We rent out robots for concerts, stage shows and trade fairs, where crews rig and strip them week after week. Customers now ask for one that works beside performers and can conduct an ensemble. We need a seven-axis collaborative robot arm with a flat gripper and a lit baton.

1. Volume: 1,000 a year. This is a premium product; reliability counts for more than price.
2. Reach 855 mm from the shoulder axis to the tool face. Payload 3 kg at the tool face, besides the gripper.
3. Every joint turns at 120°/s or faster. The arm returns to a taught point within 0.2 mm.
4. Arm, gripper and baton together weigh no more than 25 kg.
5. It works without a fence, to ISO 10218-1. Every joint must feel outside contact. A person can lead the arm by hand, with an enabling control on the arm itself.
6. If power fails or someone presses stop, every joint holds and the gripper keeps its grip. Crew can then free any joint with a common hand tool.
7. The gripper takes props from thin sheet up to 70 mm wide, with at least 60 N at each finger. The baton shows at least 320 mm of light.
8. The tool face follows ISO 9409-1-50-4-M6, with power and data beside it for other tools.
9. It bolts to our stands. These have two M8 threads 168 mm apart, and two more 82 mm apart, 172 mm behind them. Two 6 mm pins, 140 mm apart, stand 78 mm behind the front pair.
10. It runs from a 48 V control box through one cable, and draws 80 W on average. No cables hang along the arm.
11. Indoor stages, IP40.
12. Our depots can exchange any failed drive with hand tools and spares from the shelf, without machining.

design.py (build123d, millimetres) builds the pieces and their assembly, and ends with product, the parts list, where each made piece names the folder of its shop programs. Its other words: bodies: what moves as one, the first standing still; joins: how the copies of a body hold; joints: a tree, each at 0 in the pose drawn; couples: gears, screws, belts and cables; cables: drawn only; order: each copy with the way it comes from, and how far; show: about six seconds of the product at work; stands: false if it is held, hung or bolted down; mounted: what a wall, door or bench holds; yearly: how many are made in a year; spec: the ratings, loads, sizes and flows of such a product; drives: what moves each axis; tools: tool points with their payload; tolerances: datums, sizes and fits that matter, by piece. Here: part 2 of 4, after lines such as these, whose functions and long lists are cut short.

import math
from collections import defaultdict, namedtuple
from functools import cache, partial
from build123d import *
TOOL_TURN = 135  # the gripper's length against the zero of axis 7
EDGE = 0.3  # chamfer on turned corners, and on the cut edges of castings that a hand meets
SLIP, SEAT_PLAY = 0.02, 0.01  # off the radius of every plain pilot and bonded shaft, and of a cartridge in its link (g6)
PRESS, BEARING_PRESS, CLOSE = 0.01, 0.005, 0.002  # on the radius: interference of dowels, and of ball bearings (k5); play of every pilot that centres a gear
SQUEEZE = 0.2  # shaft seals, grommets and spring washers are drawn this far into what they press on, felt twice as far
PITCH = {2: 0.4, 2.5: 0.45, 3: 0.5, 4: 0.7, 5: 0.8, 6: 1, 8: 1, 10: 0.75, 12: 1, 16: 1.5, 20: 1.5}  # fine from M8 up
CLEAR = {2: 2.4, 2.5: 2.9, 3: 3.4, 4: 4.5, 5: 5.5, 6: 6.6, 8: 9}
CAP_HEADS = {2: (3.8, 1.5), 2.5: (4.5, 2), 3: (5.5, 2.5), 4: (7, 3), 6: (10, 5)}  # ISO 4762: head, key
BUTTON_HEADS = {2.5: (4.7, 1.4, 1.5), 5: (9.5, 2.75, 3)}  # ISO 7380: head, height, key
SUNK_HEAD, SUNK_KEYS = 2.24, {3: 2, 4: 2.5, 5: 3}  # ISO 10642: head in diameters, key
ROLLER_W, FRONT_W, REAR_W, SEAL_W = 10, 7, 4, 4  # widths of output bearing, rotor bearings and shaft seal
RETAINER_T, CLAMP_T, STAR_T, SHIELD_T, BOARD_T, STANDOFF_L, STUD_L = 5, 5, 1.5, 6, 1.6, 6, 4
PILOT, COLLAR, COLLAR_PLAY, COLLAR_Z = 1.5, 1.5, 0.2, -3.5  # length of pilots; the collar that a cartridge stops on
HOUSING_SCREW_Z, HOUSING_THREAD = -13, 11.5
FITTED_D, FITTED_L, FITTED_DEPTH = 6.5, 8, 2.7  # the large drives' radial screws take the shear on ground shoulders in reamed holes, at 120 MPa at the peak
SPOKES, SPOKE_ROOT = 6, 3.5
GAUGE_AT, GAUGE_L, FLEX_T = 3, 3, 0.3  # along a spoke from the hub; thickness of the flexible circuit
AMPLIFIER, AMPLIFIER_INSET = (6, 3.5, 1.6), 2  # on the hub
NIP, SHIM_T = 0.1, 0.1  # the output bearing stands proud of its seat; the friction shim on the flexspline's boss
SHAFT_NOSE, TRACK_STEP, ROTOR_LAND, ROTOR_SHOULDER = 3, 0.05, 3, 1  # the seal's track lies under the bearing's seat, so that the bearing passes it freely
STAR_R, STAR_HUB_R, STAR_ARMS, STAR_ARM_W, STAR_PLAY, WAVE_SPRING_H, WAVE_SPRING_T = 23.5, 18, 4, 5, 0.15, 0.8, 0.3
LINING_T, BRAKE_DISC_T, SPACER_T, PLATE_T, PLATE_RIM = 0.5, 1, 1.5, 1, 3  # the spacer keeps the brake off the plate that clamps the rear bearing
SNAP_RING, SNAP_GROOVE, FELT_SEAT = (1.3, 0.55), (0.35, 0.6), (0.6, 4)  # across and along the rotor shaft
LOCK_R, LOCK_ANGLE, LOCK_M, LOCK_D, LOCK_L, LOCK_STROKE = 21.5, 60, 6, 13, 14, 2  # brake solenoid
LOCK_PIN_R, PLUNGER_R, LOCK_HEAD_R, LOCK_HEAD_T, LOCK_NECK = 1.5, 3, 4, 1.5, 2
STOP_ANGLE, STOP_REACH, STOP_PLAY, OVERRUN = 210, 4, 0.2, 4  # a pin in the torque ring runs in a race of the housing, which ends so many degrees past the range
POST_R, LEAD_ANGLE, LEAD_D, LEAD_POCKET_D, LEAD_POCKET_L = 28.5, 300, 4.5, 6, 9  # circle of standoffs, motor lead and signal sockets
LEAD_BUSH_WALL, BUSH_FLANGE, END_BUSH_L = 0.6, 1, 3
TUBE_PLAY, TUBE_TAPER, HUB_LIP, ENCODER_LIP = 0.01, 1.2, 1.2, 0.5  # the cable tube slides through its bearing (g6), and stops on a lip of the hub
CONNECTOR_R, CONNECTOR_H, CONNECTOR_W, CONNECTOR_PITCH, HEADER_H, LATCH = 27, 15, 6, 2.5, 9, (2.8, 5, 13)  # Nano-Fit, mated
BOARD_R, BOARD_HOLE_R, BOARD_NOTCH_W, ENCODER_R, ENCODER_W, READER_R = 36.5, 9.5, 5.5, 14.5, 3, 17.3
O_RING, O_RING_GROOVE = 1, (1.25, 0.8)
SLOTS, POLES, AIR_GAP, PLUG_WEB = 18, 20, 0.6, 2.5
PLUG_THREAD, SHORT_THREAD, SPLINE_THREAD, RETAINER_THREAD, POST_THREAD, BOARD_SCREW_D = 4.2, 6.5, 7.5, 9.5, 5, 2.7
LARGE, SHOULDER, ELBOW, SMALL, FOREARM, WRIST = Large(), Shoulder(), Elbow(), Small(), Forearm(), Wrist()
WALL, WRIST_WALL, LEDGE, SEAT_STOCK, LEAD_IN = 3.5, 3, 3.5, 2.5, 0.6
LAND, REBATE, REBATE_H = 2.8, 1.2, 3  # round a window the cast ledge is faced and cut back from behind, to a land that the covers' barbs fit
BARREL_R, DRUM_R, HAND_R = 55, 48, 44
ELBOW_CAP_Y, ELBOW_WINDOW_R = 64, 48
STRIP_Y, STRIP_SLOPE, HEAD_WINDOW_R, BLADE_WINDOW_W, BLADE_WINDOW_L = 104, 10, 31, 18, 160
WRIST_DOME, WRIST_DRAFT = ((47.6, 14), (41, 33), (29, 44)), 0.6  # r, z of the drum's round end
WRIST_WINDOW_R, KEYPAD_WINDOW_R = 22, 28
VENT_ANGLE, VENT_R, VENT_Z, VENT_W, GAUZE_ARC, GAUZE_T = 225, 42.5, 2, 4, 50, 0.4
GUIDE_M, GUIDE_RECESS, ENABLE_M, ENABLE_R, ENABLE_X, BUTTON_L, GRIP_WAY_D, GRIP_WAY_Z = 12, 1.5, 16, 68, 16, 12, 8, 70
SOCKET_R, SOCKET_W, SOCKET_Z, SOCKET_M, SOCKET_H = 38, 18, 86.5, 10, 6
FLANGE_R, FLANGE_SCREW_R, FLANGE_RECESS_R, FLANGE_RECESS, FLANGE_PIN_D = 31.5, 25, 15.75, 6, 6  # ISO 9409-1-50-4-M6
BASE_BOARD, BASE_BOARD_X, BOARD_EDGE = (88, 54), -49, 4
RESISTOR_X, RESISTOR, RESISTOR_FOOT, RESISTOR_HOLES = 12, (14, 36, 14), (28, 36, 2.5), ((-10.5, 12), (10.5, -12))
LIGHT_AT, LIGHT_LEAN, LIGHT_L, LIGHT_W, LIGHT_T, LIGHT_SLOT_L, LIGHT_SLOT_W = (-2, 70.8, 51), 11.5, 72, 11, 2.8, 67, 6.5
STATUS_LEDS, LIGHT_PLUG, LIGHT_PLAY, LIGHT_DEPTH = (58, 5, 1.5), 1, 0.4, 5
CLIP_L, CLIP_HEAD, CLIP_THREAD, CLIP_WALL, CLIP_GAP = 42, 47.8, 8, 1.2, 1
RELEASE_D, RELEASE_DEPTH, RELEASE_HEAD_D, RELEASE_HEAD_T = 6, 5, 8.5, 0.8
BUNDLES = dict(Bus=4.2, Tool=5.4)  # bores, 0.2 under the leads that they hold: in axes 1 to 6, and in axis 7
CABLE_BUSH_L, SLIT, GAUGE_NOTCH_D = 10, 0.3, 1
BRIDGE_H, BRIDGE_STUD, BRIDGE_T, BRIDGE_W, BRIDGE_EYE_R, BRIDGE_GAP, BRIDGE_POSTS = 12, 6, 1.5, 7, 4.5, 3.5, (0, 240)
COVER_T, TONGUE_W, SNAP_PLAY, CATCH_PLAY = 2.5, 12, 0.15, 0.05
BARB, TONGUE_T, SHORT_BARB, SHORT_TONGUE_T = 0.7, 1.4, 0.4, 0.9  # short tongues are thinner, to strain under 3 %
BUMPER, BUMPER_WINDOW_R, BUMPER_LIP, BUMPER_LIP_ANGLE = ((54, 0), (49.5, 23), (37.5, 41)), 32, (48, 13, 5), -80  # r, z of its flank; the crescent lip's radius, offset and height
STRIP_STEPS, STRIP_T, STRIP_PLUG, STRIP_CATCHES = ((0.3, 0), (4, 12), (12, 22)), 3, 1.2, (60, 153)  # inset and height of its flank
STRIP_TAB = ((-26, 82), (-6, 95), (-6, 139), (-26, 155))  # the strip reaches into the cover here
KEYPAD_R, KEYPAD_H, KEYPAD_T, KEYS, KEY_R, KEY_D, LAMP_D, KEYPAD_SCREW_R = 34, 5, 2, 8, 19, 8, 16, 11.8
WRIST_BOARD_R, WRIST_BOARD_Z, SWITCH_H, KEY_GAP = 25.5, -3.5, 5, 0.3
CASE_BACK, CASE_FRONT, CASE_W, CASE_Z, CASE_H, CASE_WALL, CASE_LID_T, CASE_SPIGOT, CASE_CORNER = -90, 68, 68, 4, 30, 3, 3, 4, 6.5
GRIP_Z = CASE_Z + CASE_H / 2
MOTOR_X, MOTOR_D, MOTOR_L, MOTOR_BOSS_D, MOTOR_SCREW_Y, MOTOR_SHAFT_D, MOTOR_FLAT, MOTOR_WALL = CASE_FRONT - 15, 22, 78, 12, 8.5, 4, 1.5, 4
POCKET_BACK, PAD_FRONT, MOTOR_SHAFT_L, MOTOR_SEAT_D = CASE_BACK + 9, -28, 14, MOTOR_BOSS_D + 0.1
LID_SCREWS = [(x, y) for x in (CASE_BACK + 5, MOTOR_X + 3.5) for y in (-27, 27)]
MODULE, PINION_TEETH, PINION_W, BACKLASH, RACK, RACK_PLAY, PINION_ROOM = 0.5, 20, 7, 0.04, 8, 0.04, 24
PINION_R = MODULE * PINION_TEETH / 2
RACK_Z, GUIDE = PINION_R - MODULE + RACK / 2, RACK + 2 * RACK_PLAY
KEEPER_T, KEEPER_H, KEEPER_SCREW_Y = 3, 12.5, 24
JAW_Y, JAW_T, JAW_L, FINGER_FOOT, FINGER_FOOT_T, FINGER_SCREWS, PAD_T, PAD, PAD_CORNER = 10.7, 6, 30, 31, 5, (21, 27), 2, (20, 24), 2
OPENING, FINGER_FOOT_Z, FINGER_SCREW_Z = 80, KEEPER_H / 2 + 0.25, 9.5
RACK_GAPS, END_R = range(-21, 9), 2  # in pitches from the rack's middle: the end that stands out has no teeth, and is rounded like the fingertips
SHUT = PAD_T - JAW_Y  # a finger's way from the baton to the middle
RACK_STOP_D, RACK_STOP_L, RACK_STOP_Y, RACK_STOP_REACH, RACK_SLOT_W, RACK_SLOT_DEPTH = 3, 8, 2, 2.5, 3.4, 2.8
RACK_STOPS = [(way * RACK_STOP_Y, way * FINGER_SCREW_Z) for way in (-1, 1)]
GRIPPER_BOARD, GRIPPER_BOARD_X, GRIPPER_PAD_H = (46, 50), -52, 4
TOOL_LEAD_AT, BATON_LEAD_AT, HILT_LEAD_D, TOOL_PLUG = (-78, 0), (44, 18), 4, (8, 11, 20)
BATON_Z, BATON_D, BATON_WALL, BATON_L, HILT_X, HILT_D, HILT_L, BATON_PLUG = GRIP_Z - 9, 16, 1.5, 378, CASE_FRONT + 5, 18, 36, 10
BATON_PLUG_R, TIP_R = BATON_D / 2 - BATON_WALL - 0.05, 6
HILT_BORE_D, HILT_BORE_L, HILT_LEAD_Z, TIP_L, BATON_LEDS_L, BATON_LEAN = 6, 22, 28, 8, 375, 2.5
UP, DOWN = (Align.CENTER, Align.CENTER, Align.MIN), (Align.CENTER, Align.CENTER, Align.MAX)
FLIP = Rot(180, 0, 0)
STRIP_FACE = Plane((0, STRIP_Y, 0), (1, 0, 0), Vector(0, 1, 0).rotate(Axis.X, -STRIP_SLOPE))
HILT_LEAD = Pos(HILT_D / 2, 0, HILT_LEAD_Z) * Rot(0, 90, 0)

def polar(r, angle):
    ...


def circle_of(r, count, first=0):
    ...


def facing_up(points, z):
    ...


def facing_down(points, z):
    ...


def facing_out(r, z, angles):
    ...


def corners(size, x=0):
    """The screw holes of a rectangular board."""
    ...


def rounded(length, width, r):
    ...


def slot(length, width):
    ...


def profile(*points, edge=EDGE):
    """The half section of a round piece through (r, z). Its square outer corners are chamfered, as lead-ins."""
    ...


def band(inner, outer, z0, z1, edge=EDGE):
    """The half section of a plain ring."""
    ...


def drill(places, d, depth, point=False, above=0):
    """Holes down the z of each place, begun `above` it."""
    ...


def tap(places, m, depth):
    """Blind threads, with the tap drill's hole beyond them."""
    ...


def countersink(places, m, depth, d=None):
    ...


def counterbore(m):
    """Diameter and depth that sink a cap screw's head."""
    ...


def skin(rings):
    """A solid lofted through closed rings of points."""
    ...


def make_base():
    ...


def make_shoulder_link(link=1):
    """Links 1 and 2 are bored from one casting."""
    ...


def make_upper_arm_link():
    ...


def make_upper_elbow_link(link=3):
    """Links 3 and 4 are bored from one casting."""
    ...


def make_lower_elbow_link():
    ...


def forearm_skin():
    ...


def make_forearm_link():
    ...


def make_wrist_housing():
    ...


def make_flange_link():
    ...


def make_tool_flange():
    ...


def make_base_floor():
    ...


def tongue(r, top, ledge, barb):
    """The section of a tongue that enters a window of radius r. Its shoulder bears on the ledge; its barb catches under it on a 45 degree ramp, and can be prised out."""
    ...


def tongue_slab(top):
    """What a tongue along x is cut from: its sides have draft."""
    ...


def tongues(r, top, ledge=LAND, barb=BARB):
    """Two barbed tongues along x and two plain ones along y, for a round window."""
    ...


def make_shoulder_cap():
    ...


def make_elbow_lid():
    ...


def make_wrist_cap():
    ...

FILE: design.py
def make_elbow_bumper():
    foot, flank, top = BUMPER
    skirt_r, (lip_r, lip_offset, lip_h) = ELBOW_WINDOW_R - SNAP_PLAY, BUMPER_LIP
    with BuildPart() as bumper:
        with BuildSketch(Plane.XZ):
            with BuildLine():
                ThreePointArc(foot, flank, top)
                Polyline(top, (0, top[1]), (0, -LAND - 2.5), (skirt_r - 0.1, -LAND - 2.5), (skirt_r, 0), foot)
            make_face()
        revolve()
        bead = profile((skirt_r - 0.5, -LAND - 2.4), (ELBOW_WINDOW_R + BARB, -LAND - CATCH_PLAY), (skirt_r - 0.5, -LAND - CATCH_PLAY), edge=0)
        for turn in (0, 90):  # four beads catch under the ledge
            add((Solid.revolve(Rot(0, 0, 45) * bead, 360, Axis.Z) & Rot(0, 0, turn) * tongue_slab(0)).solids())
        with Locations((lip_offset, 0, 0)):
            Cone(lip_r, lip_r - 0.8, lip_h, align=UP)
        with BuildSketch(Plane.XZ):
            with BuildLine():
                waist, ceiling = (skirt_r - 2, flank[1] - 2), (top[0] - 1.2, top[1] - COVER_T)
                Polyline(ceiling, (BUMPER_WINDOW_R, ceiling[1]), (BUMPER_WINDOW_R, top[1]), (0, top[1]), (0, -LAND - 2.5), (skirt_r - 1.6, -LAND - 2.5), waist)
                RadiusArc(waist, ceiling, -40)
            make_face()
        revolve(mode=Mode.SUBTRACT)
    return bumper.part


def keyhole(inset, z, count=64):
    """Points round the forearm's cover face, set in from its edge."""
    rim = STRIP_FACE.to_local_coords(forearm_skin().faces().filter_by(STRIP_FACE)[0]).outer_wire()
    stations = [(rim @ (k / count), rim % (k / count)) for k in range(count)]
    inward = inset * math.copysign(1, sum(p.cross(t).Z for p, t in stations))
    return [Vector(p.X - t.Y * inward, p.Y + t.X * inward, z) for p, t in stations]


def cover_plate():
    inset, z = STRIP_STEPS[-1]
    return skin([keyhole(inset + 0.2, z), keyhole(inset + 1.5, z + 1.3), keyhole(inset + 4, z + 2)])


def strip_tab(play=0):
    with BuildSketch(mode=Mode.PRIVATE) as outline:
        Polygon(*((x + play, y) for x, y in STRIP_TAB), align=None)
        fillet(outline.vertices().group_by(Axis.X)[-1], 8)
    return outline.sketch


def make_forearm_strip():
    with BuildPart() as strip:
        add(skin([keyhole(inset, z) for inset, z in STRIP_STEPS]))
        add(skin([keyhole(inset + STRIP_T, z) for inset, z in STRIP_STEPS]), mode=Mode.SUBTRACT)
        with BuildPart():
            add(cover_plate())
            extrude(strip_tab(), DRUM_R, mode=Mode.INTERSECT)
    return strip.part


def make_forearm_cover():
    """Its tongues catch in the blade's window and hold the soft strip down."""
    inset, z = STRIP_STEPS[-1]
    with BuildPart() as cover:
        add(cover_plate())
        add(skin([keyhole(inset + STRIP_T + 0.4, z - STRIP_PLUG), keyhole(inset + STRIP_T + 0.1, z)]))
        extrude(strip_tab(2 * SNAP_PLAY), DRUM_R, mode=Mode.SUBTRACT)
        for y in STRIP_CATCHES:
            for turn in (0, 180):
                add(Pos(0, y, 0) * Rot(0, 0, turn) * (Solid.extrude(Pos(0, -TONGUE_W, 0) * tongue(BLADE_WINDOW_W / 2, z, LAND, BARB), (0, 2 * TONGUE_W, 0)) & tongue_slab(z)).solid())
        for y, turn, r in ((0, -90, HEAD_WINDOW_R), (BLADE_WINDOW_L, 90, BLADE_WINDOW_W / 2)):  # these two place it lengthwise
            add(Pos(0, y, 0) * Rot(0, 0, turn) * (Solid.revolve(Rot(0, 0, -90) * tongue(r, z, LAND, 0), 180, Axis.Z) & tongue_slab(z)).solid())
    return cover.part


def key_places():
    return circle_of(KEY_R, KEYS, 180 / KEYS)


def make_keypad_bezel():
    ceiling = KEYPAD_H - KEYPAD_T
    with BuildPart() as bezel:
        revolve(profile((0, KEYPAD_H), (KEYPAD_R - 4, KEYPAD_H), (KEYPAD_R - 1, ceiling), (KEYPAD_R, 0), (KEYPAD_R - 2, 0), (KEYPAD_R - 3.5, ceiling), (0, ceiling), edge=0))
        add(tongues(KEYPAD_WINDOW_R, ceiling, LAND, SHORT_BARB))
        with Locations(*facing_up(circle_of(KEYPAD_SCREW_R, 2), WRIST_BOARD_Z)):
            Cone(2.2, 2.3, ceiling - WRIST_BOARD_Z, align=UP)
        drill(facing_down(circle_of(KEYPAD_SCREW_R, 2), WRIST_BOARD_Z), 1.75, ceiling - WRIST_BOARD_Z + 0.3)
        drill(facing_up(key_places(), KEYPAD_H), KEY_D + 0.4, KEYPAD_T)
        drill([Pos(0, 0, KEYPAD_H)], LAMP_D + 0.4, KEYPAD_T)
    return bezel.part


def make_key_mat():
    """The keys stand on a web just over the switches; the rim is held between bezel and board."""
    web, top, r = WRIST_BOARD_Z + SWITCH_H + KEY_GAP, KEYPAD_H - KEYPAD_T, WRIST_BOARD_R
    with BuildPart() as mat:
        revolve(profile((LAMP_D / 2 + 0.2, top), (r, top), (r, WRIST_BOARD_Z), (r - 1.2, WRIST_BOARD_Z), (r - 1.3, web), (LAMP_D / 2 + 0.2, web), edge=0))
        with Locations(*facing_up(key_places(), top)):
            Cone(KEY_D / 2, KEY_D / 2 - 0.2, KEYPAD_T + 1, align=UP)
        fillet(mat.edges().group_by(Axis.Z)[-1], 0.6)
        drill(facing_up(circle_of(KEYPAD_SCREW_R, 2), top), 4.8, top - web)
    return mat.part


def make_light_window():
    with BuildPart() as window:
        with BuildSketch():
            SlotOverall(LIGHT_L, LIGHT_W)
        extrude(amount=LIGHT_T, taper=10)
        fillet(window.edges().group_by(Axis.Z)[-1], 1)
        with BuildSketch():
            SlotOverall(LIGHT_SLOT_L - 0.3, LIGHT_SLOT_W - 0.3)
        extrude(amount=-LIGHT_PLUG, taper=2)
    return window.part


# ================================================================ Drive pieces that are made
def stop_race(s):
    """The way of the stop pin in the housing's nose. Its round ends cradle the pin."""
    arc = s.limits[1] - s.limits[0] + 2 * OVERRUN
    with BuildSketch(Plane.XY.offset(s.nose_z)) as race:
        with BuildLine(mode=Mode.PRIVATE) as way:
            CenterArc((0, 0), s.stop_r, s.race_angle - arc / 2, arc)
        SlotArc(way.edge(), s.stop_d + 2 * STOP_PLAY)
    return race.sketch


def housing_screws(s):
    return facing_out(s.seat_r, HOUSING_SCREW_Z - s.lift, s.housing_holes)


def ring_screws(s):
    return facing_out(s.seat_r, s.spoke_z, s.ring_holes)


def make_gear_housing(s):
    seat_r, lip_r, nose_z = s.seat_r - SEAT_PLAY, s.roller_r - 4, s.nose_z - NIP
    seat = ((s.flange_r, s.seat_end - 1), (seat_r, s.seat_end), (seat_r, COLLAR_Z), (s.seat_r + COLLAR, COLLAR_Z), (s.seat_r + COLLAR, -1), (s.nose_r, -1))
    with BuildPart() as housing:
        revolve(profile((s.spline_r, s.split_z), (s.flange_r, s.split_z), *((r, z - s.lift) for r, z in seat), (s.nose_r, nose_z),
                        (s.roller_r + CLOSE, nose_z), (s.roller_r + CLOSE, s.roller_z), (lip_r, s.roller_z), (lip_r, s.roller_z - 2),
                        (s.cup_room_r, s.roller_z - 2), (s.cup_room_r, s.spline_z), (s.spline_r, s.spline_z)))
        drill([Pos(0, 0, s.split_z) * FLIP], 2 * (s.spline_r + O_RING_GROOVE[0]), O_RING_GROOVE[1])
        tap(facing_up(retainer_holes(s), s.nose_z), s.retainer_m, RETAINER_THREAD)
        extrude(stop_race(s), s.race_z - s.nose_z, mode=Mode.SUBTRACT)
        tap(facing_down(spline_holes(s), s.spline_z), s.gear_m, SPLINE_THREAD)
        tap(facing_down(flange_holes(s), s.split_z), 2.5, SHORT_THREAD)
        tap(housing_screws(s), s.radial_m, HOUSING_THREAD)
        if s.fitted:
            drill(housing_screws(s), FITTED_D, FITTED_DEPTH)
    return housing.part


def retainer_holes(s):
    return circle_of(s.retainer_screw_r, s.retainer_screws, 15)


def dowel_holes(s):
    return circle_of(s.dowel_r, s.dowels, 180 / s.cup_screws)


def spline_holes(s):
    return circle_of(s.spline_screw_r, s.spline_screws, 180 / s.spline_screws)


def flange_holes(s):
    return circle_of(s.flange_screw_r, 4, 45)


def cup_holes(s):
    return circle_of(s.cup_screw_r, s.cup_screws)


def plug_holes(s):
    return circle_of(s.plug_screw_r, 3)


def shield_holes(s):
    return circle_of(s.shield_screw_r, 3, s.shield_screw_angle)


def plate_holes(s):
    return circle_of(s.plate_screw_r, 3)


def make_bearing_retainer(s):
    with BuildPart() as ring:
        revolve(band(s.roller_r - 4, s.retainer_r, 0, RETAINER_T))
        drill(facing_up(retainer_holes(s), RETAINER_T), CLEAR[s.retainer_m], RETAINER_T)
        drill(facing_up(retainer_holes(s), RETAINER_T), *counterbore(s.retainer_m))
    return ring.part


def make_output_hub(s):
    """It ends short of the torque ring, so that the two clamp the bearing; dowels carry the torque across."""
    spigot_r, spigot_end, face_z, bore_r = s.boss_bore_r - CLOSE, s.cup_z - 2.5, s.cup_z + SHIM_T, s.tube_r - TUBE_PLAY - PRESS
    with BuildPart() as hub:
        revolve(profile((bore_r, spigot_end), (spigot_r, spigot_end), (spigot_r, face_z), (s.hub_r - 0.5, face_z), (s.hub_r - 0.5, s.roller_z),
                        (s.roller_bore_r - CLOSE, s.roller_z), (s.roller_bore_r - CLOSE, s.hub_top - 0.2), (s.tube_bore_r, s.hub_top - 0.2), (s.tube_bore_r, s.tube_top), (bore_r, s.tube_top)))
        drill(facing_up(cup_holes(s), s.hub_top), CLEAR[s.gear_m], s.hub_top - s.cup_z)
        drill(facing_up(dowel_holes(s), s.hub_top), s.dowel_d - 2 * PRESS, s.hub_top - s.cup_z)
    return hub.part


def spoke_windows(s):
    with BuildSketch() as windows:
        Circle(s.rim_r)
        Circle(s.hub_r, mode=Mode.SUBTRACT)
        with PolarLocations(s.rim_r / 2 + 1, SPOKES):
            Rectangle(s.rim_r, s.spoke_w, mode=Mode.SUBTRACT)
        fillet(windows.vertices(), SPOKE_ROOT)
    return Rot(0, 0, 180 / SPOKES) * windows.sketch


def make_torque_ring(s):
    """The sensor's spring body: all the joint's torque bends its spokes, to 160 MPa at most with the arm's tilting moment on top. The wrist's stand on edge, and give 1 mV/V at the rated torque."""
    with BuildPart() as ring:
        revolve(profile((s.tube_r, s.hub_top), (s.roller_bore_r - SLIP, s.hub_top), (s.roller_bore_r - SLIP, s.nose_z), (s.hub_r - 0.5, s.nose_z), (s.hub_r - 0.5, s.spoke_z),
                        (s.rim_r + 0.3, s.spoke_z), (s.rim_r + 0.3, s.ring_z), (s.seat_r - SEAT_PLAY, s.ring_z), (s.seat_r - SEAT_PLAY, s.ring_top), (s.tube_r, s.ring_top)))
        extrude(Pos(0, 0, s.spoke_z) * spoke_windows(s), s.ring_top - s.spoke_z, mode=Mode.SUBTRACT)
        drill(facing_up(cup_holes(s), s.ring_top), CLEAR[s.gear_m], s.ring_top - s.hub_top)
        drill(facing_up(dowel_holes(s), s.ring_top), s.dowel_d, s.ring_top - s.hub_top)
        drill(ring_screws(s), s.radial_m, s.seat_r - s.rim_r + 1)
        if s.fitted:
            drill(ring_screws(s), FITTED_D, FITTED_DEPTH)
        drill(facing_down([s.stop_at], s.ring_z), s.stop_d - 2 * PRESS, s.ring_top - s.ring_z)
    return ring.part


def make_clamp_ring(s):
    with BuildPart() as ring:
        revolve(band(s.tube_r + 0.5, s.boss_r, s.clamp_z - CLAMP_T, s.clamp_z))
        drill(facing_up(cup_holes(s), s.clamp_z), s.gear_m, CLAMP_T)
    return ring.part


def make_cable_tube(s):
    """Brings the joint's angle back to its encoder: it is pressed in the hub, and runs in a bearing beside the encoder's ring. Its tail tapers to the felt's bore."""
    r = s.tube_r - TUBE_PLAY
    with BuildPart() as tube:
        revolve(profile((s.tube_bore_r, s.tube_end), (r - 2 * SQUEEZE, s.tube_end), (r, s.tube_end + TUBE_TAPER), (r, s.tube_top - TUBE_TAPER), (r - EDGE, s.tube_top), (s.tube_bore_r, s.tube_top), edge=0))
    return tube.part


def cut_flats(s, z0, z1):
    """Three flats lighten the large motor; the harness passes over one."""
    if s.flat_r:
        with Locations((0, 0, z0)), PolarLocations(s.flat_r + 5, 3, 60):
            Box(10, s.motor_r, z1 - z0, align=UP, mode=Mode.SUBTRACT)


def make_motor_housing(s):
    heads_r, boss_r, boss_end, spring_seat = s.heads_r, s.bearing_boss_r, s.front_z - FRONT_W, s.front_z + WAVE_SPRING_H
    with BuildPart() as housing:
        revolve(profile((s.stator_r + SLIP, s.motor_back), (s.motor_r, s.motor_back), (s.motor_r, s.flange_z), (s.flange_r, s.flange_z), (s.flange_r, s.split_z),
                        (s.spline_r, s.split_z), (s.spline_r, s.pilot_floor), (heads_r, s.pilot_floor), (heads_r, s.wall_z), (boss_r, s.wall_z), (boss_r, s.seal_z), (s.seal_r, s.seal_z), (s.seal_r, spring_seat),
                        (s.front_r, spring_seat), (s.front_r, boss_end), (boss_r, boss_end), (boss_r, s.flange_z), (s.stator_r - 1, s.flange_z),
                        (s.stator_r - 1, s.stack_z), (s.stator_r + SLIP, s.stack_z)))
        cut_flats(s, s.motor_back, s.flange_z)
        drill(facing_down(flange_holes(s), s.flange_z), CLEAR[2.5], s.split_z - s.flange_z)
        tap(facing_down(shield_holes(s), s.motor_back), 2.5, SHORT_THREAD)
        drill(facing_down([polar(POST_R - 1.5, LEAD_ANGLE)], s.motor_back), LEAD_POCKET_D, LEAD_POCKET_L)
    return housing.part


def make_end_shield(s):
    """It holds the rotor's fixed bearing, which takes the gear's thrust both ways: 96 N at the large drive's peak."""
    recess_r, recess_z = s.plate_screw_r + PLATE_RIM + 0.5, s.rear_z - NIP
    with BuildPart() as shield:
        revolve(profile((s.rear_r - 1.5, s.shield_back), (s.motor_r, s.shield_back), (s.motor_r, s.motor_back), (s.stator_r, s.motor_back), (s.stator_r, s.shield_z),
                        (recess_r, s.shield_z), (recess_r, recess_z), (s.rear_r, recess_z), (s.rear_r, s.rear_back), (s.rear_r - 1.5, s.rear_back)))
        cut_flats(s, s.shield_back, s.motor_back)
        for points, d in ((shield_holes(s), CLEAR[2.5]), (circle_of(POST_R, 3) + plate_holes(s), 2.5), ([polar(LOCK_R, LOCK_ANGLE)], LOCK_M), ([polar(POST_R, LEAD_ANGLE)], s.lead_d)):
            drill(facing_down(points, s.shield_back), d, SHIELD_T)
    return shield.part


def make_bearing_plate(s):
    """Clamps the rear bearing's outer ring on the end shield's lip. The lock pin passes between two of its lobes."""
    ring_r = s.rear_r + PLATE_RIM
    flank = math.degrees(math.acos(s.rear_r / s.plate_screw_r))
    root, tip = Vector(polar(ring_r, flank)), Vector(polar(PLATE_RIM, flank)) + (s.plate_screw_r, 0)
    with BuildPart() as plate:
        with BuildSketch():
            Circle(ring_r)
            with PolarLocations(0, 3):
                Polygon((root.X, -root.Y), (tip.X, -tip.Y), tip, root, align=None)
            with Locations(*plate_holes(s)):
                Circle(PLATE_RIM)
                Circle(CLEAR[2.5] / 2, mode=Mode.SUBTRACT)
            Circle(s.rear_r - 1, mode=Mode.SUBTRACT)
        extrude(amount=PLATE_T)
    return plate.part


def shaft_front(s, stock=0):
    """The ground flank of the wave generator's pilot, the seal's track and the front bearing's seat."""
    track_r, seat_r = s.front_bore_r - TRACK_STEP, s.front_bore_r + BEARING_PRESS
    return [(r + stock, z) for r, z in ((s.plug_r, s.shaft_z), (s.plug_r, s.spline_back), (track_r, s.seal_z), (track_r, s.seal_z - SEAL_W), (seat_r, s.front_z), (seat_r, s.front_z - FRONT_W))]


def snap_groove(s):
    """Radius and levels. The ring lies against the wall that takes its load."""
    back = s.rear_back - SNAP_RING[1]
    return s.rear_bore_r - SNAP_GROOVE[0], back, back + SNAP_GROOVE[1]


def rotor_shaft_blank(s, stock=0):
    shoulder_r, rotor_r, rear_r = s.front_bore_r + 1.5, s.rotor_bore_r - SLIP, s.rear_bore_r + BEARING_PRESS + stock
    felt_r, felt_z, tail_r, tail_z = s.bore_r + FELT_SEAT[0], s.shaft_z - FELT_SEAT[1], s.tail_r - BEARING_PRESS, s.shaft_end + s.tail_w
    with BuildPart() as blank:
        revolve(profile((s.bore_r, felt_z), (felt_r, felt_z), (felt_r, s.shaft_z), *shaft_front(s, stock), (shoulder_r, s.front_z - FRONT_W), (shoulder_r, s.rotor_z),
                        (rotor_r, s.rotor_z), (rotor_r, s.rotor_back), (s.rotor_bore_r + 1.5, s.rotor_back), (s.rotor_bore_r + 1.5, s.brake_z),
                        (s.brake_r, s.brake_z), (s.brake_r, s.brake_back), (rear_r, s.brake_back), (rear_r, s.shaft_end),
                        (tail_r, s.shaft_end), (tail_r, tail_z), (s.tail_r - 0.6, tail_z), (s.bore_r, tail_z + 2)))
    return blank.part


def make_rotor_shaft(s):
    """Steel, with the seal's track hardened and plunge-ground. Two flats turn the brake's discs."""
    groove_r, *groove = snap_groove(s)
    with BuildPart() as shaft:
        add(rotor_shaft_blank(s))
        revolve(band(s.waist_r, s.air_r, s.rotor_back + ROTOR_LAND, s.rotor_z - ROTOR_LAND, edge=0), mode=Mode.SUBTRACT)
        revolve(band(groove_r, s.rear_r, *groove, edge=0), mode=Mode.SUBTRACT)
        with Locations((0, 0, s.brake_z)), PolarLocations(s.brake_flat + 1, 2):
            Box(2, 2 * s.brake_r, s.brake_z - s.brake_back, align=DOWN, mode=Mode.SUBTRACT)
        tap(facing_up(plug_holes(s), s.shaft_z), 2, PLUG_THREAD)
    return shaft.part


def make_star_wheel(s):
    """It has no key: when the lock pin drops in at speed, its linings slip between the two discs and so brake the rotor."""
    with BuildPart() as wheel:
        with BuildSketch() as star:
            Circle(STAR_HUB_R)
            with PolarLocations(STAR_R / 2, STAR_ARMS, LOCK_ANGLE + 180 / STAR_ARMS):
                Rectangle(STAR_R, STAR_ARM_W)
            fillet([v for v in star.vertices() if abs(v.Y) > 1e-6], 1)
        extrude(amount=STAR_T)
        with BuildSketch():
            Circle(s.brake_r + STAR_PLAY)
        extrude(amount=STAR_T, mode=Mode.SUBTRACT)
    return wheel.part


def make_brake_disc(s):
    with BuildPart() as disc:
        Cylinder(s.lining_r, BRAKE_DISC_T, align=UP)
        with BuildSketch():
            Circle(s.brake_r + STAR_PLAY / 2)
            Rectangle(2 * s.brake_flat + STAR_PLAY, 2 * s.lining_r, mode=Mode.INTERSECT)
        extrude(amount=BRAKE_DISC_T, mode=Mode.SUBTRACT)
    return disc.part


def bridge_holes():
    """As seen from the board's socket side."""
    return [polar(POST_R, -angle) for angle in BRIDGE_POSTS]


def make_harness_bridge():
    """Stands on two posts over the drive board. The leads are laid in through the gap in its eye, and the grommet follows."""
    with BuildPart() as bridge:
        with BuildSketch():
            Circle(BRIDGE_EYE_R + BRIDGE_W / 2)
            for angle in BRIDGE_POSTS:
                with Locations(polar(POST_R / 2, -angle)):
                    SlotCenterToCenter(POST_R, BRIDGE_W, rotation=-angle)
            Circle(BRIDGE_EYE_R, mode=Mode.SUBTRACT)
            Rectangle(POST_R, BRIDGE_GAP, rotation=-sum(BRIDGE_POSTS) / 2, align=(Align.MIN, Align.CENTER), mode=Mode.SUBTRACT)
            with Locations(*bridge_holes()):
                Circle(CLEAR[2.5] / 2, mode=Mode.SUBTRACT)
        extrude(amount=BRIDGE_T)
    return bridge.part


def make_drive_board():
    """One board serves all drives. Its sockets face away from the motor, so its angles run against the drive's."""
    with BuildPart() as board:
        with BuildSketch():
            Circle(BOARD_R)
            Circle(BOARD_HOLE_R, mode=Mode.SUBTRACT)
            with Locations(polar(LOCK_R, -LOCK_ANGLE)):
                Circle(LOCK_D / 2 + 0.5, mode=Mode.SUBTRACT)
            with Locations(polar(BOARD_R, -LEAD_ANGLE)):  # the motor's lead is laid in from the side, with its plug on
                SlotCenterToCenter(2 * (BOARD_R - POST_R), BOARD_NOTCH_W, rotation=-LEAD_ANGLE, mode=Mode.SUBTRACT)
            with PolarLocations(POST_R, 3):
                Circle(BOARD_SCREW_D / 2, mode=Mode.SUBTRACT)
        extrude(amount=BOARD_T)
    return board.part


def make_board(size):
    with BuildPart() as board:
        with BuildSketch():
            RectangleRounded(*size, 3)
            with Locations(*corners(size)):
                Circle(BOARD_SCREW_D / 2, mode=Mode.SUBTRACT)
        extrude(amount=BOARD_T)
    return board.part


def make_base_board():
    return make_board(BASE_BOARD)


def make_gripper_board():
    return make_board(GRIPPER_BOARD)


def make_wrist_board():
    with BuildPart() as board:
        Cylinder(WRIST_BOARD_R, BOARD_T, align=UP)
        drill(facing_up(circle_of(KEYPAD_SCREW_R, 2), BOARD_T), BOARD_SCREW_D, BOARD_T)
    return board.part


# ================================================================ Gripper and baton
def end_holes(points, x=CASE_FRONT):
    """Places on the gripper's end face, from (y, height above the pinion)."""
    return [Pos(x, y, GRIP_Z + z) * Rot(0, 90, 0) for y, z in points]


def case_pockets():
    """Outline and depth of the shallow pocket round the board, of the deep one round the motor, and of the channel that the motor slides in along."""
    width, depth = CASE_W - 2 * CASE_WALL, CASE_H - CASE_WALL
    return [(Pos((back + front) / 2, 0, CASE_Z + CASE_H) * rounded(front - back, across, CASE_CORNER), depth - pad) for back, front, across, pad in (
        (POCKET_BACK, MOTOR_X, width, GRIPPER_PAD_H), (PAD_FRONT, MOTOR_X, width, 0), (MOTOR_X - MOTOR_L - MOTOR_SHAFT_L - 1, PAD_FRONT + MOTOR_D / 2, MOTOR_D, 0))]


def pinion_room():
    return end_holes([(0, 0)])[0] * rounded(MOTOR_BOSS_D + 2, PINION_ROOM, 3.5), CASE_FRONT - MOTOR_X - MOTOR_WALL


def make_gripper_case():
    top = CASE_Z + CASE_H
    with BuildPart() as case:
        with Locations(((CASE_BACK + CASE_FRONT) / 2, 0, CASE_Z)):
            Box(CASE_FRONT - CASE_BACK, CASE_W, CASE_H, align=UP)
        revolve(profile((0, -CASE_SPIGOT), (FLANGE_RECESS_R - SLIP, -CASE_SPIGOT), (FLANGE_RECESS_R - SLIP, 0), (FLANGE_R, 0), (FLANGE_R, top / 2), (0, top / 2), edge=LEAD_IN))
        for outline, depth in (*case_pockets(), pinion_room()):
            extrude(outline, -depth, mode=Mode.SUBTRACT)
        with Locations(*((CASE_FRONT - GUIDE / 2, 0, GRIP_Z + way * RACK_Z) for way in (-1, 1))):  # guides of the racks
            Box(GUIDE, CASE_W, GUIDE, mode=Mode.SUBTRACT)
        drill(end_holes([(0, 0)]), MOTOR_SEAT_D, CASE_FRONT - MOTOR_X)
        drill(end_holes(RACK_STOPS), RACK_STOP_D - 2 * PRESS, CASE_FRONT - MOTOR_X)
        drill(end_holes([(-MOTOR_SCREW_Y, 0), (MOTOR_SCREW_Y, 0)]), CLEAR[2.5], CASE_FRONT - MOTOR_X)
        tap(end_holes([(-KEEPER_SCREW_Y, 0), (KEEPER_SCREW_Y, 0)]), 3, SHORT_THREAD)
        tap(facing_up(LID_SCREWS, top), 3, SHORT_THREAD)
        drill(facing_down(corners(GRIPPER_BOARD, GRIPPER_BOARD_X), CASE_Z), 2.5, CASE_WALL + GRIPPER_PAD_H)
        for points, d in ((circle_of(FLANGE_SCREW_R, 2, 90), CLEAR[6]), ([polar(FLANGE_SCREW_R, -TOOL_TURN)], FLANGE_PIN_D - 2 * PRESS), ([TOOL_LEAD_AT, BATON_LEAD_AT], LEAD_D)):
            drill(facing_down(points, 0), d, GRIP_Z)
    return case.part


def make_gripper_lid():
    with BuildPart() as lid:
        with Locations(((CASE_BACK + CASE_FRONT) / 2, 0, 0)):
            Box(CASE_FRONT - CASE_BACK, CASE_W, CASE_LID_T, align=UP)
        countersink(facing_up(LID_SCREWS, CASE_LID_T), 3, CASE_LID_T)
    return lid.part


def make_rack_keeper():
    with BuildPart() as keeper:
        with BuildSketch():
            RectangleRounded(KEEPER_H, CASE_W, 1)
        extrude(amount=KEEPER_T)
        countersink(facing_up([(0, -KEEPER_SCREW_Y), (0, KEEPER_SCREW_Y)], KEEPER_T), 3, KEEPER_T)
    return keeper.part


def finger_screws(x):
    return [Pos(x, y, FINGER_SCREW_Z) * Rot(0, 90, 0) for y in FINGER_SCREWS]

def rack_slot():
    """In the rack's back. A pin of the case runs in it, and stops the finger when it is wide open."""
    return Plane((-RACK, RACK_STOP_Y - SHUT - OPENING / 4, FINGER_SCREW_Z), (0, 1, 0), (-1, 0, 0)) * slot(OPENING / 2 + RACK_SLOT_W, RACK_SLOT_W)


def make_rack():
    """The pinion's axis is x; the teeth look down at it, and the finger's face lies on x = 0."""
    pitch, slope = math.pi * MODULE, math.tan(math.radians(20))
    half = pitch / 4 + BACKLASH / 2
    with BuildPart() as rack:
        with Locations((-RACK / 2, 0, RACK_Z)):
            Box(RACK, CASE_W, RACK)
        fillet(rack.faces().sort_by(Axis.Y)[-1].edges(), END_R)
        with BuildSketch(Plane.YZ):
            with Locations(*((k * pitch, 0) for k in RACK_GAPS)):
                Polygon(*((side * (half - rise * slope), PINION_R + rise) for side, rise in ((-1, -MODULE), (1, -MODULE), (1, 1.25 * MODULE), (-1, 1.25 * MODULE))), align=None)
        extrude(amount=-RACK, mode=Mode.SUBTRACT)
        extrude(rack_slot(), -RACK_SLOT_DEPTH, mode=Mode.SUBTRACT)
        drill(finger_screws(0), 2.5, RACK)
    return rack.part


def make_finger():
    """In the rack's frame: the foot lies on the rack, and the jaw reaches across the keeper."""
    top, foot_z = RACK_Z + RACK / 2, FINGER_FOOT_Z
    with BuildPart() as finger:
        with Locations((0, JAW_Y, foot_z)):
            Box(FINGER_FOOT_T, FINGER_FOOT - JAW_Y, top - foot_z, align=Align.MIN)
        with Locations((FINGER_FOOT_T, JAW_Y, -top)):
            Box(JAW_L - FINGER_FOOT_T, JAW_T, 2 * top, align=Align.MIN)
        fillet(finger.faces().sort_by(Axis.X)[-1].edges(), END_R)
        drill(finger_screws(FINGER_FOOT_T), CLEAR[2.5], FINGER_FOOT_T)
    return finger.part


def make_finger_pad():
    with BuildPart() as pad:
        with BuildSketch():
            RectangleRounded(*PAD, PAD_CORNER)
        extrude(amount=PAD_T)
    return pad.part


def flatted_shaft(play=0):
    with BuildSketch() as section:
        Circle(MOTOR_SHAFT_D / 2 + play)
        with Locations((MOTOR_FLAT + play + 1, 0)):
            Rectangle(2, MOTOR_SHAFT_D, mode=Mode.SUBTRACT)
    return section.sketch


def make_pinion():
    base_r, root_r, tip_r = PINION_R * math.cos(math.radians(20)), PINION_R - 1.25 * MODULE, PINION_R + MODULE

    def half_tooth(r):
        involute = [math.tan(a) - a for a in (math.radians(20), math.acos(base_r / r))]
        return math.degrees((math.pi * MODULE / 2 - BACKLASH) / (2 * PINION_R) + involute[0] - involute[1])

    radii = [base_r + (tip_r - base_r) * k / 3 for k in range(4)]
    with BuildPart() as pinion:
        with BuildSketch():
            with BuildLine():
                for middle in range(0, 360, 360 // PINION_TEETH):
                    for side in (-1, 1):
                        Spline(*(polar(r, middle + side * half_tooth(r)) for r in radii))
                        Line(polar(root_r, middle + side * half_tooth(base_r)), polar(base_r, middle + side * half_tooth(base_r)))
                    CenterArc((0, 0), tip_r, middle - half_tooth(tip_r), 2 * half_tooth(tip_r))
                    CenterArc((0, 0), root_r, middle + half_tooth(base_r), 360 / PINION_TEETH - 2 * half_tooth(base_r))
            make_face()
        extrude(amount=PINION_W)
        extrude(flatted_shaft(SLIP), PINION_W, mode=Mode.SUBTRACT)
    return pinion.part


def make_baton_hilt():
    with BuildPart() as hilt:
        revolve(profile((0, 0), (HILT_D / 2, 0), (HILT_D / 2, HILT_L), (BATON_PLUG_R, HILT_L), (BATON_PLUG_R, HILT_L + BATON_PLUG), (0, HILT_L + BATON_PLUG), edge=0.5))
        drill([Pos(0, 0, HILT_L + BATON_PLUG)], HILT_BORE_D, HILT_BORE_L, point=True)
        drill([HILT_LEAD], HILT_LEAD_D, HILT_D / 2)
    return hilt.part


def make_baton_tube():
    with BuildPart() as tube:
        revolve(band(BATON_D / 2 - BATON_WALL, BATON_D / 2, 0, BATON_L, edge=0))
    return tube.part


def make_baton_tip():
    with BuildPart() as tip:
        Cylinder(BATON_D / 2, TIP_L, align=UP)
        fillet(tip.edges().sort_by(Axis.Z)[-1], TIP_R)
        revolve(profile((0, -BATON_PLUG), (BATON_PLUG_R, -BATON_PLUG), (BATON_PLUG_R, 1), (0, 1)))
    return tip.part


# ================================================================ Bought pieces
def make_screw(standard, m, length):
    with BuildPart() as screw:
        shank = [(0, -length), (0.38 * m, -length), (m / 2, 0.12 * m - length)]
        if standard == "ISO4762":
            (head, key), top = CAP_HEADS[m], m
            revolve(profile(*shank, (m / 2, 0), (head / 2, 0), (head / 2, 0.9 * m), (0.45 * head, m), (0, m), edge=0))
        elif standard == "ISO7380":
            head, top, key = BUTTON_HEADS[m]
            revolve(profile(*shank, (m / 2, 0), (head / 2, 0), (head / 2, 0.15 * top), (0.455 * head, 0.4 * top), (0.22 * head, top), (0, top), edge=0))
        else:
            head, top, key = SUNK_HEAD * m, 0, SUNK_KEYS[m]
            r = FITTED_D / 2 - CLOSE if standard == "fitted" else m / 2
            shoulder = [(m / 2, -FITTED_L), (r - EDGE, -FITTED_L), (r, EDGE - FITTED_L)] if standard == "fitted" else []
            revolve(profile(*shank, *shoulder, (r, r - head / 2), (head / 2, 0), (0, 0), edge=0))
        with BuildSketch(Plane.XY.offset(top)):
            RegularPolygon(key / 2, 6, major_radius=False)
        extrude(amount=-0.45 * m, mode=Mode.SUBTRACT)
    return screw.part


def make_tapping_screw():
    with BuildPart() as screw:
        revolve(profile((0, -6.5), (0.2, -6.5), (1.1, -4.7), (1.1, 0), (2.1, 0), (2.1, 1.1), (1.4, 1.8), (0, 1.8), edge=0))
    return screw.part


def make_ring(inner, outer, z0, z1, edge=EDGE):
    """A washer, seal or magnet ring; without a bore, a dowel or rod."""
    with BuildPart() as ring:
        revolve(band(inner, outer, z0, z1, edge))
    return ring.part


def raceway(bore_r, r, top, width, play=0):
    """Where a bearing's rings meet."""
    pitch_r, ridge, middle = (bore_r + r) / 2 + play, (r - bore_r) / 5, top - width / 2
    return (pitch_r, top - width), (pitch_r, middle - ridge), (pitch_r + ridge, middle), (pitch_r, middle + ridge), (pitch_r, top)


def make_outer_ring(bore_r, r, top, width):
    with BuildPart() as ring:
        revolve(profile(*raceway(bore_r, r, top, width, 0.1), (r, top), (r, top - width)))
    return ring.part


def make_inner_ring(bore_r, r, top, width):
    with BuildPart() as ring:
        revolve(profile(*raceway(bore_r, r, top, width), (bore_r, top), (bore_r, top - width)))
    return ring.part


def make_bush(inner, outer, length):
    """Lines a hole that cables pass; two barbs grip in it."""
    barbs = [point for z in (-0.6 * length, -0.25 * length) for point in ((outer, z - 1), (outer + SQUEEZE, z), (outer, z))]
    with BuildPart() as bush:
        revolve(profile((inner, -length), (outer, -length), *barbs, (outer, 0), (outer + BUSH_FLANGE, 0), (outer + BUSH_FLANGE, BUSH_FLANGE), (inner, BUSH_FLANGE)))
    return bush.part


def gauge_notch_r(bundle):
    return (BUNDLES[bundle] + GAUGE_NOTCH_D) / 2 - 0.1


def cut_slit(bundle):
    """The slit along x by which a bush goes over its leads, and the notch in it that holds the gauges' lead."""
    Box(POST_R, SLIT, 2 * CABLE_BUSH_L, align=(Align.MIN, Align.CENTER, Align.CENTER), mode=Mode.SUBTRACT)
    drill([Pos(gauge_notch_r(bundle), 0, 0)], GAUGE_NOTCH_D, CABLE_BUSH_L, above=BUSH_FLANGE)


def make_cable_bush(bundle, r):
    """It is tight in the torque ring's bore, which shuts it on the leads."""
    with BuildPart() as bush:
        add(make_bush(BUNDLES[bundle] / 2, r + SQUEEZE / 4, CABLE_BUSH_L))
        cut_slit(bundle)
    return bush.part


def make_grommet(bundle):
    bore_r, groove_r, rim_r, low = BUNDLES[bundle] / 2, BRIDGE_EYE_R + SQUEEZE, BRIDGE_EYE_R + BUSH_FLANGE, -BRIDGE_T - BUSH_FLANGE
    with BuildPart() as grommet:
        revolve(profile((bore_r, low), (rim_r, low), (rim_r, -BRIDGE_T), (groove_r, -BRIDGE_T), (groove_r, 0), (rim_r, 0), (rim_r, BUSH_FLANGE), (bore_r, BUSH_FLANGE)))
        cut_slit(bundle)
    return grommet.part


def make_end_bush(s):
    """Caps the cable tube's rear edge with a round lip."""
    bore_r, grip_r, outer = s.tube_bore_r, s.tube_r - TUBE_PLAY - 2 * PRESS, s.tube_r + BUSH_FLANGE
    with BuildPart() as bush:
        with BuildSketch(Plane.XZ):
            with BuildLine():
                Polyline((outer, -0.5), (outer, END_BUSH_L), (grip_r, END_BUSH_L), (grip_r, 0), (bore_r, 0), (bore_r, -0.5))
                TangentArc((bore_r, -0.5), (outer, -0.5), tangent=(0, -1))
            make_face()
        revolve()
    return bush.part


def make_motor_encoder_ring(s):
    """Its lip stops on the shaft's end, and shuts the tube's bearing in."""
    bore_r, lip_r, back, front = s.rear_bore_r + SLIP, s.tail_r - 0.8, s.shaft_end - ENCODER_LIP, s.shaft_end + ENCODER_W
    with BuildPart() as ring:
        revolve(profile((lip_r, back), (ENCODER_R, back), (ENCODER_R, front), (bore_r, front), (bore_r, s.shaft_end), (lip_r, s.shaft_end)))
    return ring.part


def make_release_plug():
    r, head_r = RELEASE_D / 2, RELEASE_HEAD_D / 2
    with BuildPart() as plug:
        revolve(profile((0, -WALL), (r - EDGE, -WALL), (r + SQUEEZE, -WALL / 2), (r, -WALL / 2), (r, 0), (head_r, 0), (head_r - RELEASE_HEAD_T, RELEASE_HEAD_T), (0, RELEASE_HEAD_T), edge=0))
    return plug.part


def make_o_ring(s):
    with BuildPart() as ring:
        Torus(s.spline_r + O_RING / 2, O_RING / 2)
    return ring.part


def make_circular_spline(s):
    with BuildPart() as ring:
        revolve(band(0.501 * s.pitch_d, s.spline_r - CLOSE, s.spline_back, s.spline_z, 0.5))
        drill(facing_up(spline_holes(s), s.spline_z), CLEAR[s.gear_m], s.spline_w)
    return ring.part


def make_flexspline(s):
    r, t, z = 0.4965 * s.pitch_d, 0.012 * s.pitch_d, s.cup_z
    with BuildPart() as cup:
        revolve(profile((s.boss_bore_r, z), (s.boss_r, z), (s.boss_r, z - t / 2), (r - 4 * t, z - t / 2), (r - t / 2, z - 4 * t), (r - t / 2, s.spline_z + t), (r, s.spline_z), (r, s.spline_back),
                        (r - 1.5 * t, s.spline_back), (r - 1.5 * t, z - 4.5 * t), (r - 4.5 * t, z - 1.5 * t), (s.boss_r, z - 1.5 * t), (s.boss_r, s.clamp_z), (s.boss_bore_r, s.clamp_z)))
        drill(facing_up(cup_holes(s), z), CLEAR[s.gear_m], s.boss_t)
    return cup.part


def make_friction_shim(s):
    """With it the flexspline holds four times the rated torque on the hub."""
    with BuildPart() as shim:
        revolve(band(s.boss_bore_r + 0.1, s.boss_r, s.cup_z, s.cup_z + SHIM_T))
        drill(facing_down(cup_holes(s), s.cup_z), CLEAR[s.gear_m], SHIM_T)
    return shim.part


def make_wave_generator(s):
    """The kind without a coupling hub: it is screwed to a hollow shaft."""
    r, web, top = 0.475 * s.pitch_d, s.shaft_z, s.spline_z
    with BuildPart() as plug:
        revolve(profile((s.bore_r, web), (s.plug_r + CLOSE, web), (s.plug_r + CLOSE, s.spline_back), (r, s.spline_back), (r, top), (0.7 * r, top), (0.7 * r, web + PLUG_WEB), (s.bore_r, web + PLUG_WEB)))
        revolve(band(0.8 * r, 0.92 * r, top - s.spline_w / 2, top, edge=0), mode=Mode.SUBTRACT)  # between the races of its thin bearing
        with Locations((0, 0, top - s.spline_w / 2)), PolarLocations(0.86 * r, 23):
            Cylinder(0.05 * r, 0.06 * r, align=UP)
        drill(facing_up(plug_holes(s), web + PLUG_WEB), CLEAR[2], PLUG_WEB)
    return plug.part


def make_stator(s):
    with BuildPart() as stack:
        revolve(band(s.air_r, s.stator_r, s.stack_z - s.stack_l, s.stack_z))
        with Locations((0, 0, s.stack_z)), PolarLocations(s.air_r, SLOTS):
            Box(2.4, 1.2, s.stack_l, align=DOWN, mode=Mode.SUBTRACT)
    return stack.part


def make_windings(s):
    with BuildPart() as coils:
        for z, end in ((s.stack_z, s.stack_z + s.coil_l), (s.stack_z - s.stack_l, s.coil_back)):
            revolve(band(s.air_r + 1.3, s.stator_r - s.coil_rim, z, end, 1))
            with Locations((0, 0, end)), PolarLocations((s.air_r + s.stator_r) / 2, SLOTS):
                Box(s.stator_r - s.air_r, 0.9, 1.2 * s.coil_l, mode=Mode.SUBTRACT)
    return coils.part


def make_rotor(s):
    with BuildPart() as rotor:
        revolve(band(s.rotor_bore_r, s.air_r - AIR_GAP, s.rotor_back, s.rotor_z))
        with Locations((0, 0, s.rotor_z)), PolarLocations(s.air_r - AIR_GAP, POLES):
            Box(4, 0.5, s.rotor_z - s.rotor_back, align=DOWN, mode=Mode.SUBTRACT)
    return rotor.part


def make_disc_spring(s):
    """Two in series press the brake together, over a length that only the shaft's step sets. They work on the flat of their curve: 0.2 more or less changes the force by an eighth."""
    inner, outer, top = s.brake_r + 0.1, s.lining_r, s.spring_h + SQUEEZE
    with BuildPart() as spring:
        revolve(profile((inner, 0), (inner + 0.8, 0), (outer, top - s.spring_t), (outer, top), (outer - 0.8, top), (inner, s.spring_t), edge=0))
    return spring.part


def make_wave_spring(s):
    """Three waves between the motor housing and the outer ring of the front bearing, which floats. It only preloads the balls."""
    inner, outer, low, high = s.front_r - 1.5, s.front_r - 0.1, s.front_z - SQUEEZE, s.front_z + WAVE_SPRING_H - WAVE_SPRING_T
    crests = [(-s.front_r, low), (-inner, low), (-0.6 * inner, high), (-0.45 * inner, high), (0.45 * inner, low), (0.6 * inner, low), (inner, high), (s.front_r, high)]
    with BuildPart() as spring:
        with BuildSketch(Plane.XZ):
            Polygon(*crests, *((x, z + WAVE_SPRING_T) for x, z in reversed(crests)), align=None)
        extrude(amount=s.front_r, both=True)
        revolve(band(inner, outer, low - 1, high + 1, edge=0), mode=Mode.INTERSECT)
    return spring.part


def make_snap_ring(s):
    """Behind the rear bearing: it takes the disc springs' push."""
    inner, back, _ = snap_groove(s)
    with BuildPart() as ring:
        revolve(band(inner, inner + SNAP_RING[0], back, s.rear_back), revolution_arc=345)
    return ring.part


def make_solenoid():
    """48 V for 50 ms give 820 ampere-turns, and 2.4 N on the plunger at full stroke; a fifth of that current holds it with 5 N."""
    bore_r, room_r = LOCK_PIN_R + 0.05, PLUNGER_R + 0.1
    with BuildPart() as case:
        revolve(profile((bore_r, -STUD_L), (LOCK_M / 2, -STUD_L), (LOCK_M / 2, 0), (LOCK_D / 2, 0), (LOCK_D / 2, LOCK_L), (bore_r, LOCK_L),
                        (bore_r, 8), (room_r, 8), (room_r, 6 - LOCK_STROKE), (bore_r, 6 - LOCK_STROKE)))
    return case.part


def make_lock_pin():
    """In an emergency a screwdriver under its head lifts it."""
    r, tip, neck = LOCK_PIN_R, LOCK_STROKE - LARGE.star_z + LARGE.shield_back, LOCK_L + LOCK_STROKE + LOCK_NECK
    with BuildPart() as pin:
        revolve(profile((0, tip), (r, tip), (r, 6), (PLUNGER_R, 6), (PLUNGER_R, 8), (r, 8), (r, neck), (LOCK_HEAD_R, neck), (LOCK_HEAD_R, neck + LOCK_HEAD_T), (0, neck + LOCK_HEAD_T)))
    return pin.part


def make_gauges(s):
    """A flexible circuit with the amplifier. It folds over each spoke and lays a foil gauge on both flanks, at half height: torque strains the two oppositely, and the arm's tilt neither."""
    middle, height = s.hub_r + GAUGE_AT + GAUGE_L / 2, s.ring_top - s.spoke_z - 1
    with BuildPart() as flex:
        with BuildSketch(Plane.XY.offset(s.ring_top)):
            Circle(s.hub_r - 0.5)
            Circle(s.hub_r - 3, mode=Mode.SUBTRACT)
            with PolarLocations(s.hub_r + 1, SPOKES, 180 / SPOKES):
                Rectangle(2 * GAUGE_AT, s.spoke_w - 0.5)
            with PolarLocations(middle, SPOKES, 180 / SPOKES):
                Rectangle(GAUGE_L, s.spoke_w + 2 * FLEX_T)
        extrude(amount=FLEX_T)
        with Locations((0, 0, s.ring_top)), PolarLocations(middle, SPOKES, 180 / SPOKES), GridLocations(1, s.spoke_w + FLEX_T, 1, 2):
            Box(GAUGE_L, FLEX_T, height, align=DOWN)
        with Locations((0, s.hub_r - AMPLIFIER_INSET, s.ring_top)):
            Box(*AMPLIFIER, align=UP)
    return flex.part


def make_connector(pairs):
    length = pairs * CONNECTOR_PITCH + 1
    with BuildPart() as connector:
        Box(CONNECTOR_W, length, HEADER_H, align=UP)
        Box(CONNECTOR_W - 0.4, length - 0.4, CONNECTOR_H, align=UP)
        with Locations((-(CONNECTOR_W + LATCH[0]) / 2, 0, 0)):
            Box(*LATCH, align=UP)
    return connector.part


def make_braking_resistor():
    with BuildPart() as resistor:
        Box(*RESISTOR, align=UP)
        Box(*RESISTOR_FOOT, align=UP)
        drill(facing_up(RESISTOR_HOLES, RESISTOR_FOOT[2]), CLEAR[3], RESISTOR_FOOT[2])
    return resistor.part


def make_block(length, width, height):
    """An encoder's reader or an LED strip."""
    with BuildPart() as block:
        Box(length, width, height, align=UP)
    return block.part


def make_standoff(length, stud):
    with BuildPart() as post:
        with BuildSketch():
            RegularPolygon(2.5, 6, major_radius=False)
        extrude(amount=length)
        Cylinder(1.25, stud, align=DOWN)
        drill([Pos(0, 0, length)], 2.5, POST_THREAD)
    return post.part


def make_vent_gauze():
    """Lies in the wrist's drum, behind the vent."""
    wall = [(r - WRIST_WALL - SLIP, z) for r, z in ((DRUM_R, 0), WRIST_DOME[0])]
    with BuildPart() as gauze:
        revolve(Rot(0, 0, VENT_ANGLE - GAUZE_ARC / 2) * profile(*wall, *((r - GAUZE_T, z) for r, z in reversed(wall)), edge=0), revolution_arc=GAUZE_ARC)
    return gauze.part


def make_harness_clip():
    """The wires snap in one by one through the gap, and the eye grips their bundle."""
    r = BUNDLES["Bus"] / 2
    with BuildPart() as clip:
        with BuildSketch(Plane.XZ):
            Circle(r + CLIP_WALL)
            Circle(r, mode=Mode.SUBTRACT)
            Rectangle(CLIP_GAP, 2 * r, align=(Align.CENTER, Align.MAX), mode=Mode.SUBTRACT)
        extrude(amount=2.5, both=True)
        revolve(profile((0, r + CLIP_WALL / 4), (2, r + CLIP_WALL / 4), (2.5, CLIP_L - 9), (4, CLIP_L - 7), (4, CLIP_L), (0, CLIP_L)))
        drill([Pos(0, 0, CLIP_L)], 3, CLIP_THREAD)
    return clip.part


def make_socket(m, mate):
    """A round panel socket: thread m in the wall, and a hexagon round the plug's thread."""
    with BuildPart() as socket:
        Cylinder(m / 2, BUTTON_L, align=DOWN)
        with BuildSketch():
            RegularPolygon(m / 2 + 1, 6, major_radius=False)
        extrude(amount=SOCKET_H)
        drill([Pos(0, 0, SOCKET_H)], mate, SOCKET_H + 1)
    return socket.part


def make_plug(mate, d, length):
    with BuildPart() as plug:
        revolve(profile((0, -SOCKET_H), (mate / 2, -SOCKET_H), (mate / 2, 0), (d / 2, 0), (d / 2, 0.3 * length), (0.42 * d, 0.3 * length), (0.42 * d, 0.7 * length),
                        (d / 2, 0.7 * length), (d / 2, 0.9 * length), (0.3 * d, length), (0, length)))
    return plug.part


def make_button(m):
    with BuildPart() as button:
        revolve(profile((0, -BUTTON_L), (m / 2, -BUTTON_L), (m / 2, 0), (m / 2 + 1, 0), (m / 2 + 1, 1.5), (m / 2 - 1.5, 1.5), (m / 2 - 1.5, 3), (0, 3), edge=0.5))
    return button.part


def make_keypad_lamp():
    with BuildPart() as lamp:
        Cylinder(LAMP_D / 2, KEYPAD_H + 2 - WRIST_BOARD_Z, align=UP)
        fillet(lamp.edges().sort_by(Axis.Z)[-1], 2)
    return lamp.part


def make_gear_motor():
    with BuildPart() as case:
        revolve(profile((0, -MOTOR_L), (MOTOR_D / 2, -MOTOR_L), (MOTOR_D / 2, 0), (MOTOR_BOSS_D / 2, 0), (MOTOR_BOSS_D / 2, 2), (0, 2), edge=0.5))
        drill([Pos(0, 0, 2)], MOTOR_SHAFT_D + 0.05, 10)
        drill(facing_up(circle_of(MOTOR_SCREW_Y, 2, 90), 0), 2.5, 5)
    return case.part


def make_gear_motor_shaft():
    with BuildPart() as shaft:
        revolve(band(0, MOTOR_SHAFT_D / 2, -7.9, MOTOR_SHAFT_L - PINION_W + 0.5, edge=0))
        extrude(flatted_shaft(), MOTOR_SHAFT_L)
    return shaft.part


# ================================================================ Parts list
PIECES, SHAPES = {}, {}
CAST, BAR, ALLOY = "aluminium A356", "aluminium 6061-T6", "aluminium 7075-T6"
WHITE, GREY, BLACK, RED, BLUE, OPAL = "white plastic", "#3c3c40 plastic", "black plastic", "#b03020 plastic", "#3a4cff plastic", "#ffd9a0 plastic"


def thread(d, start, end, at=(0, 0), male=True):
    return {"male": male, "d": d, "pitch": PITCH[d], "from": [*at, start], "to": [*at, end]}


def made(name, material, finish, make, *sizes, **more):
    PIECES[name] = dict(folder=name.lower().replace(" ", "_"), material=material, finish=finish, **more)
    SHAPES[name] = partial(make, *sizes)


def bought(name, what, make, *sizes, **more):
    PIECES[name] = dict(bought=what, **more)
    SHAPES[name] = partial(make, *sizes)


LINK_NAMES = ["Base", "Shoulder link", "Upper arm link", "Upper elbow link", "Lower elbow link", "Forearm link", "Wrist housing", "Flange link"]
for name, make in zip(LINK_NAMES, (make_base, make_shoulder_link, make_upper_arm_link, make_upper_elbow_link, make_lower_elbow_link, make_forearm_link, make_wrist_housing, make_flange_link)):
    made(name, CAST, "white paint", make)
made("Tool flange", ALLOY, "aluminium", make_tool_flange)
made("Base floor", "aluminium 5052-H32", "aluminium", make_base_floor)
made("Shoulder cap", "PC-ABS", WHITE, make_shoulder_cap)
made("Elbow bumper", "TPU", GREY, make_elbow_bumper)
made("Elbow lid", "PC-ABS", WHITE, make_elbow_lid)
made("Forearm strip", "TPU", GREY, make_forearm_strip)
made("Forearm cover", "PC-ABS", WHITE, make_forearm_cover)
made("Wrist cap", "PC-ABS", WHITE, make_wrist_cap)
made("Keypad bezel", "PC-ABS", BLACK, make_keypad_bezel)
made("Key mat", "silicone", GREY, make_key_mat)
made("Light window", "PC", BLUE, make_light_window)
for name, make in (("Drive board", make_drive_board), ("Base board", make_base_board), ("Wrist board", make_wrist_board), ("Gripper board", make_gripper_board)):
    made(name, "FR4", "green plastic", make)

for s in (LARGE, SHOULDER, ELBOW, SMALL, FOREARM, WRIST):
    made(s.housing, BAR, "aluminium", make_gear_housing, s)
for s in (LARGE, SMALL, FOREARM):
    made(f"{s.fit} torque ring", ALLOY, "aluminium", make_torque_ring, s)
    bought(f"{s.fit} strain gauges", f"strain gauge bridge on polyimide with amplifier, {2 * SPOKES} gauges for spokes of {s.spoke_w}, 3.3 V", make_gauges, s, material="polyimide", finish="#c07818 plastic", grams=1)
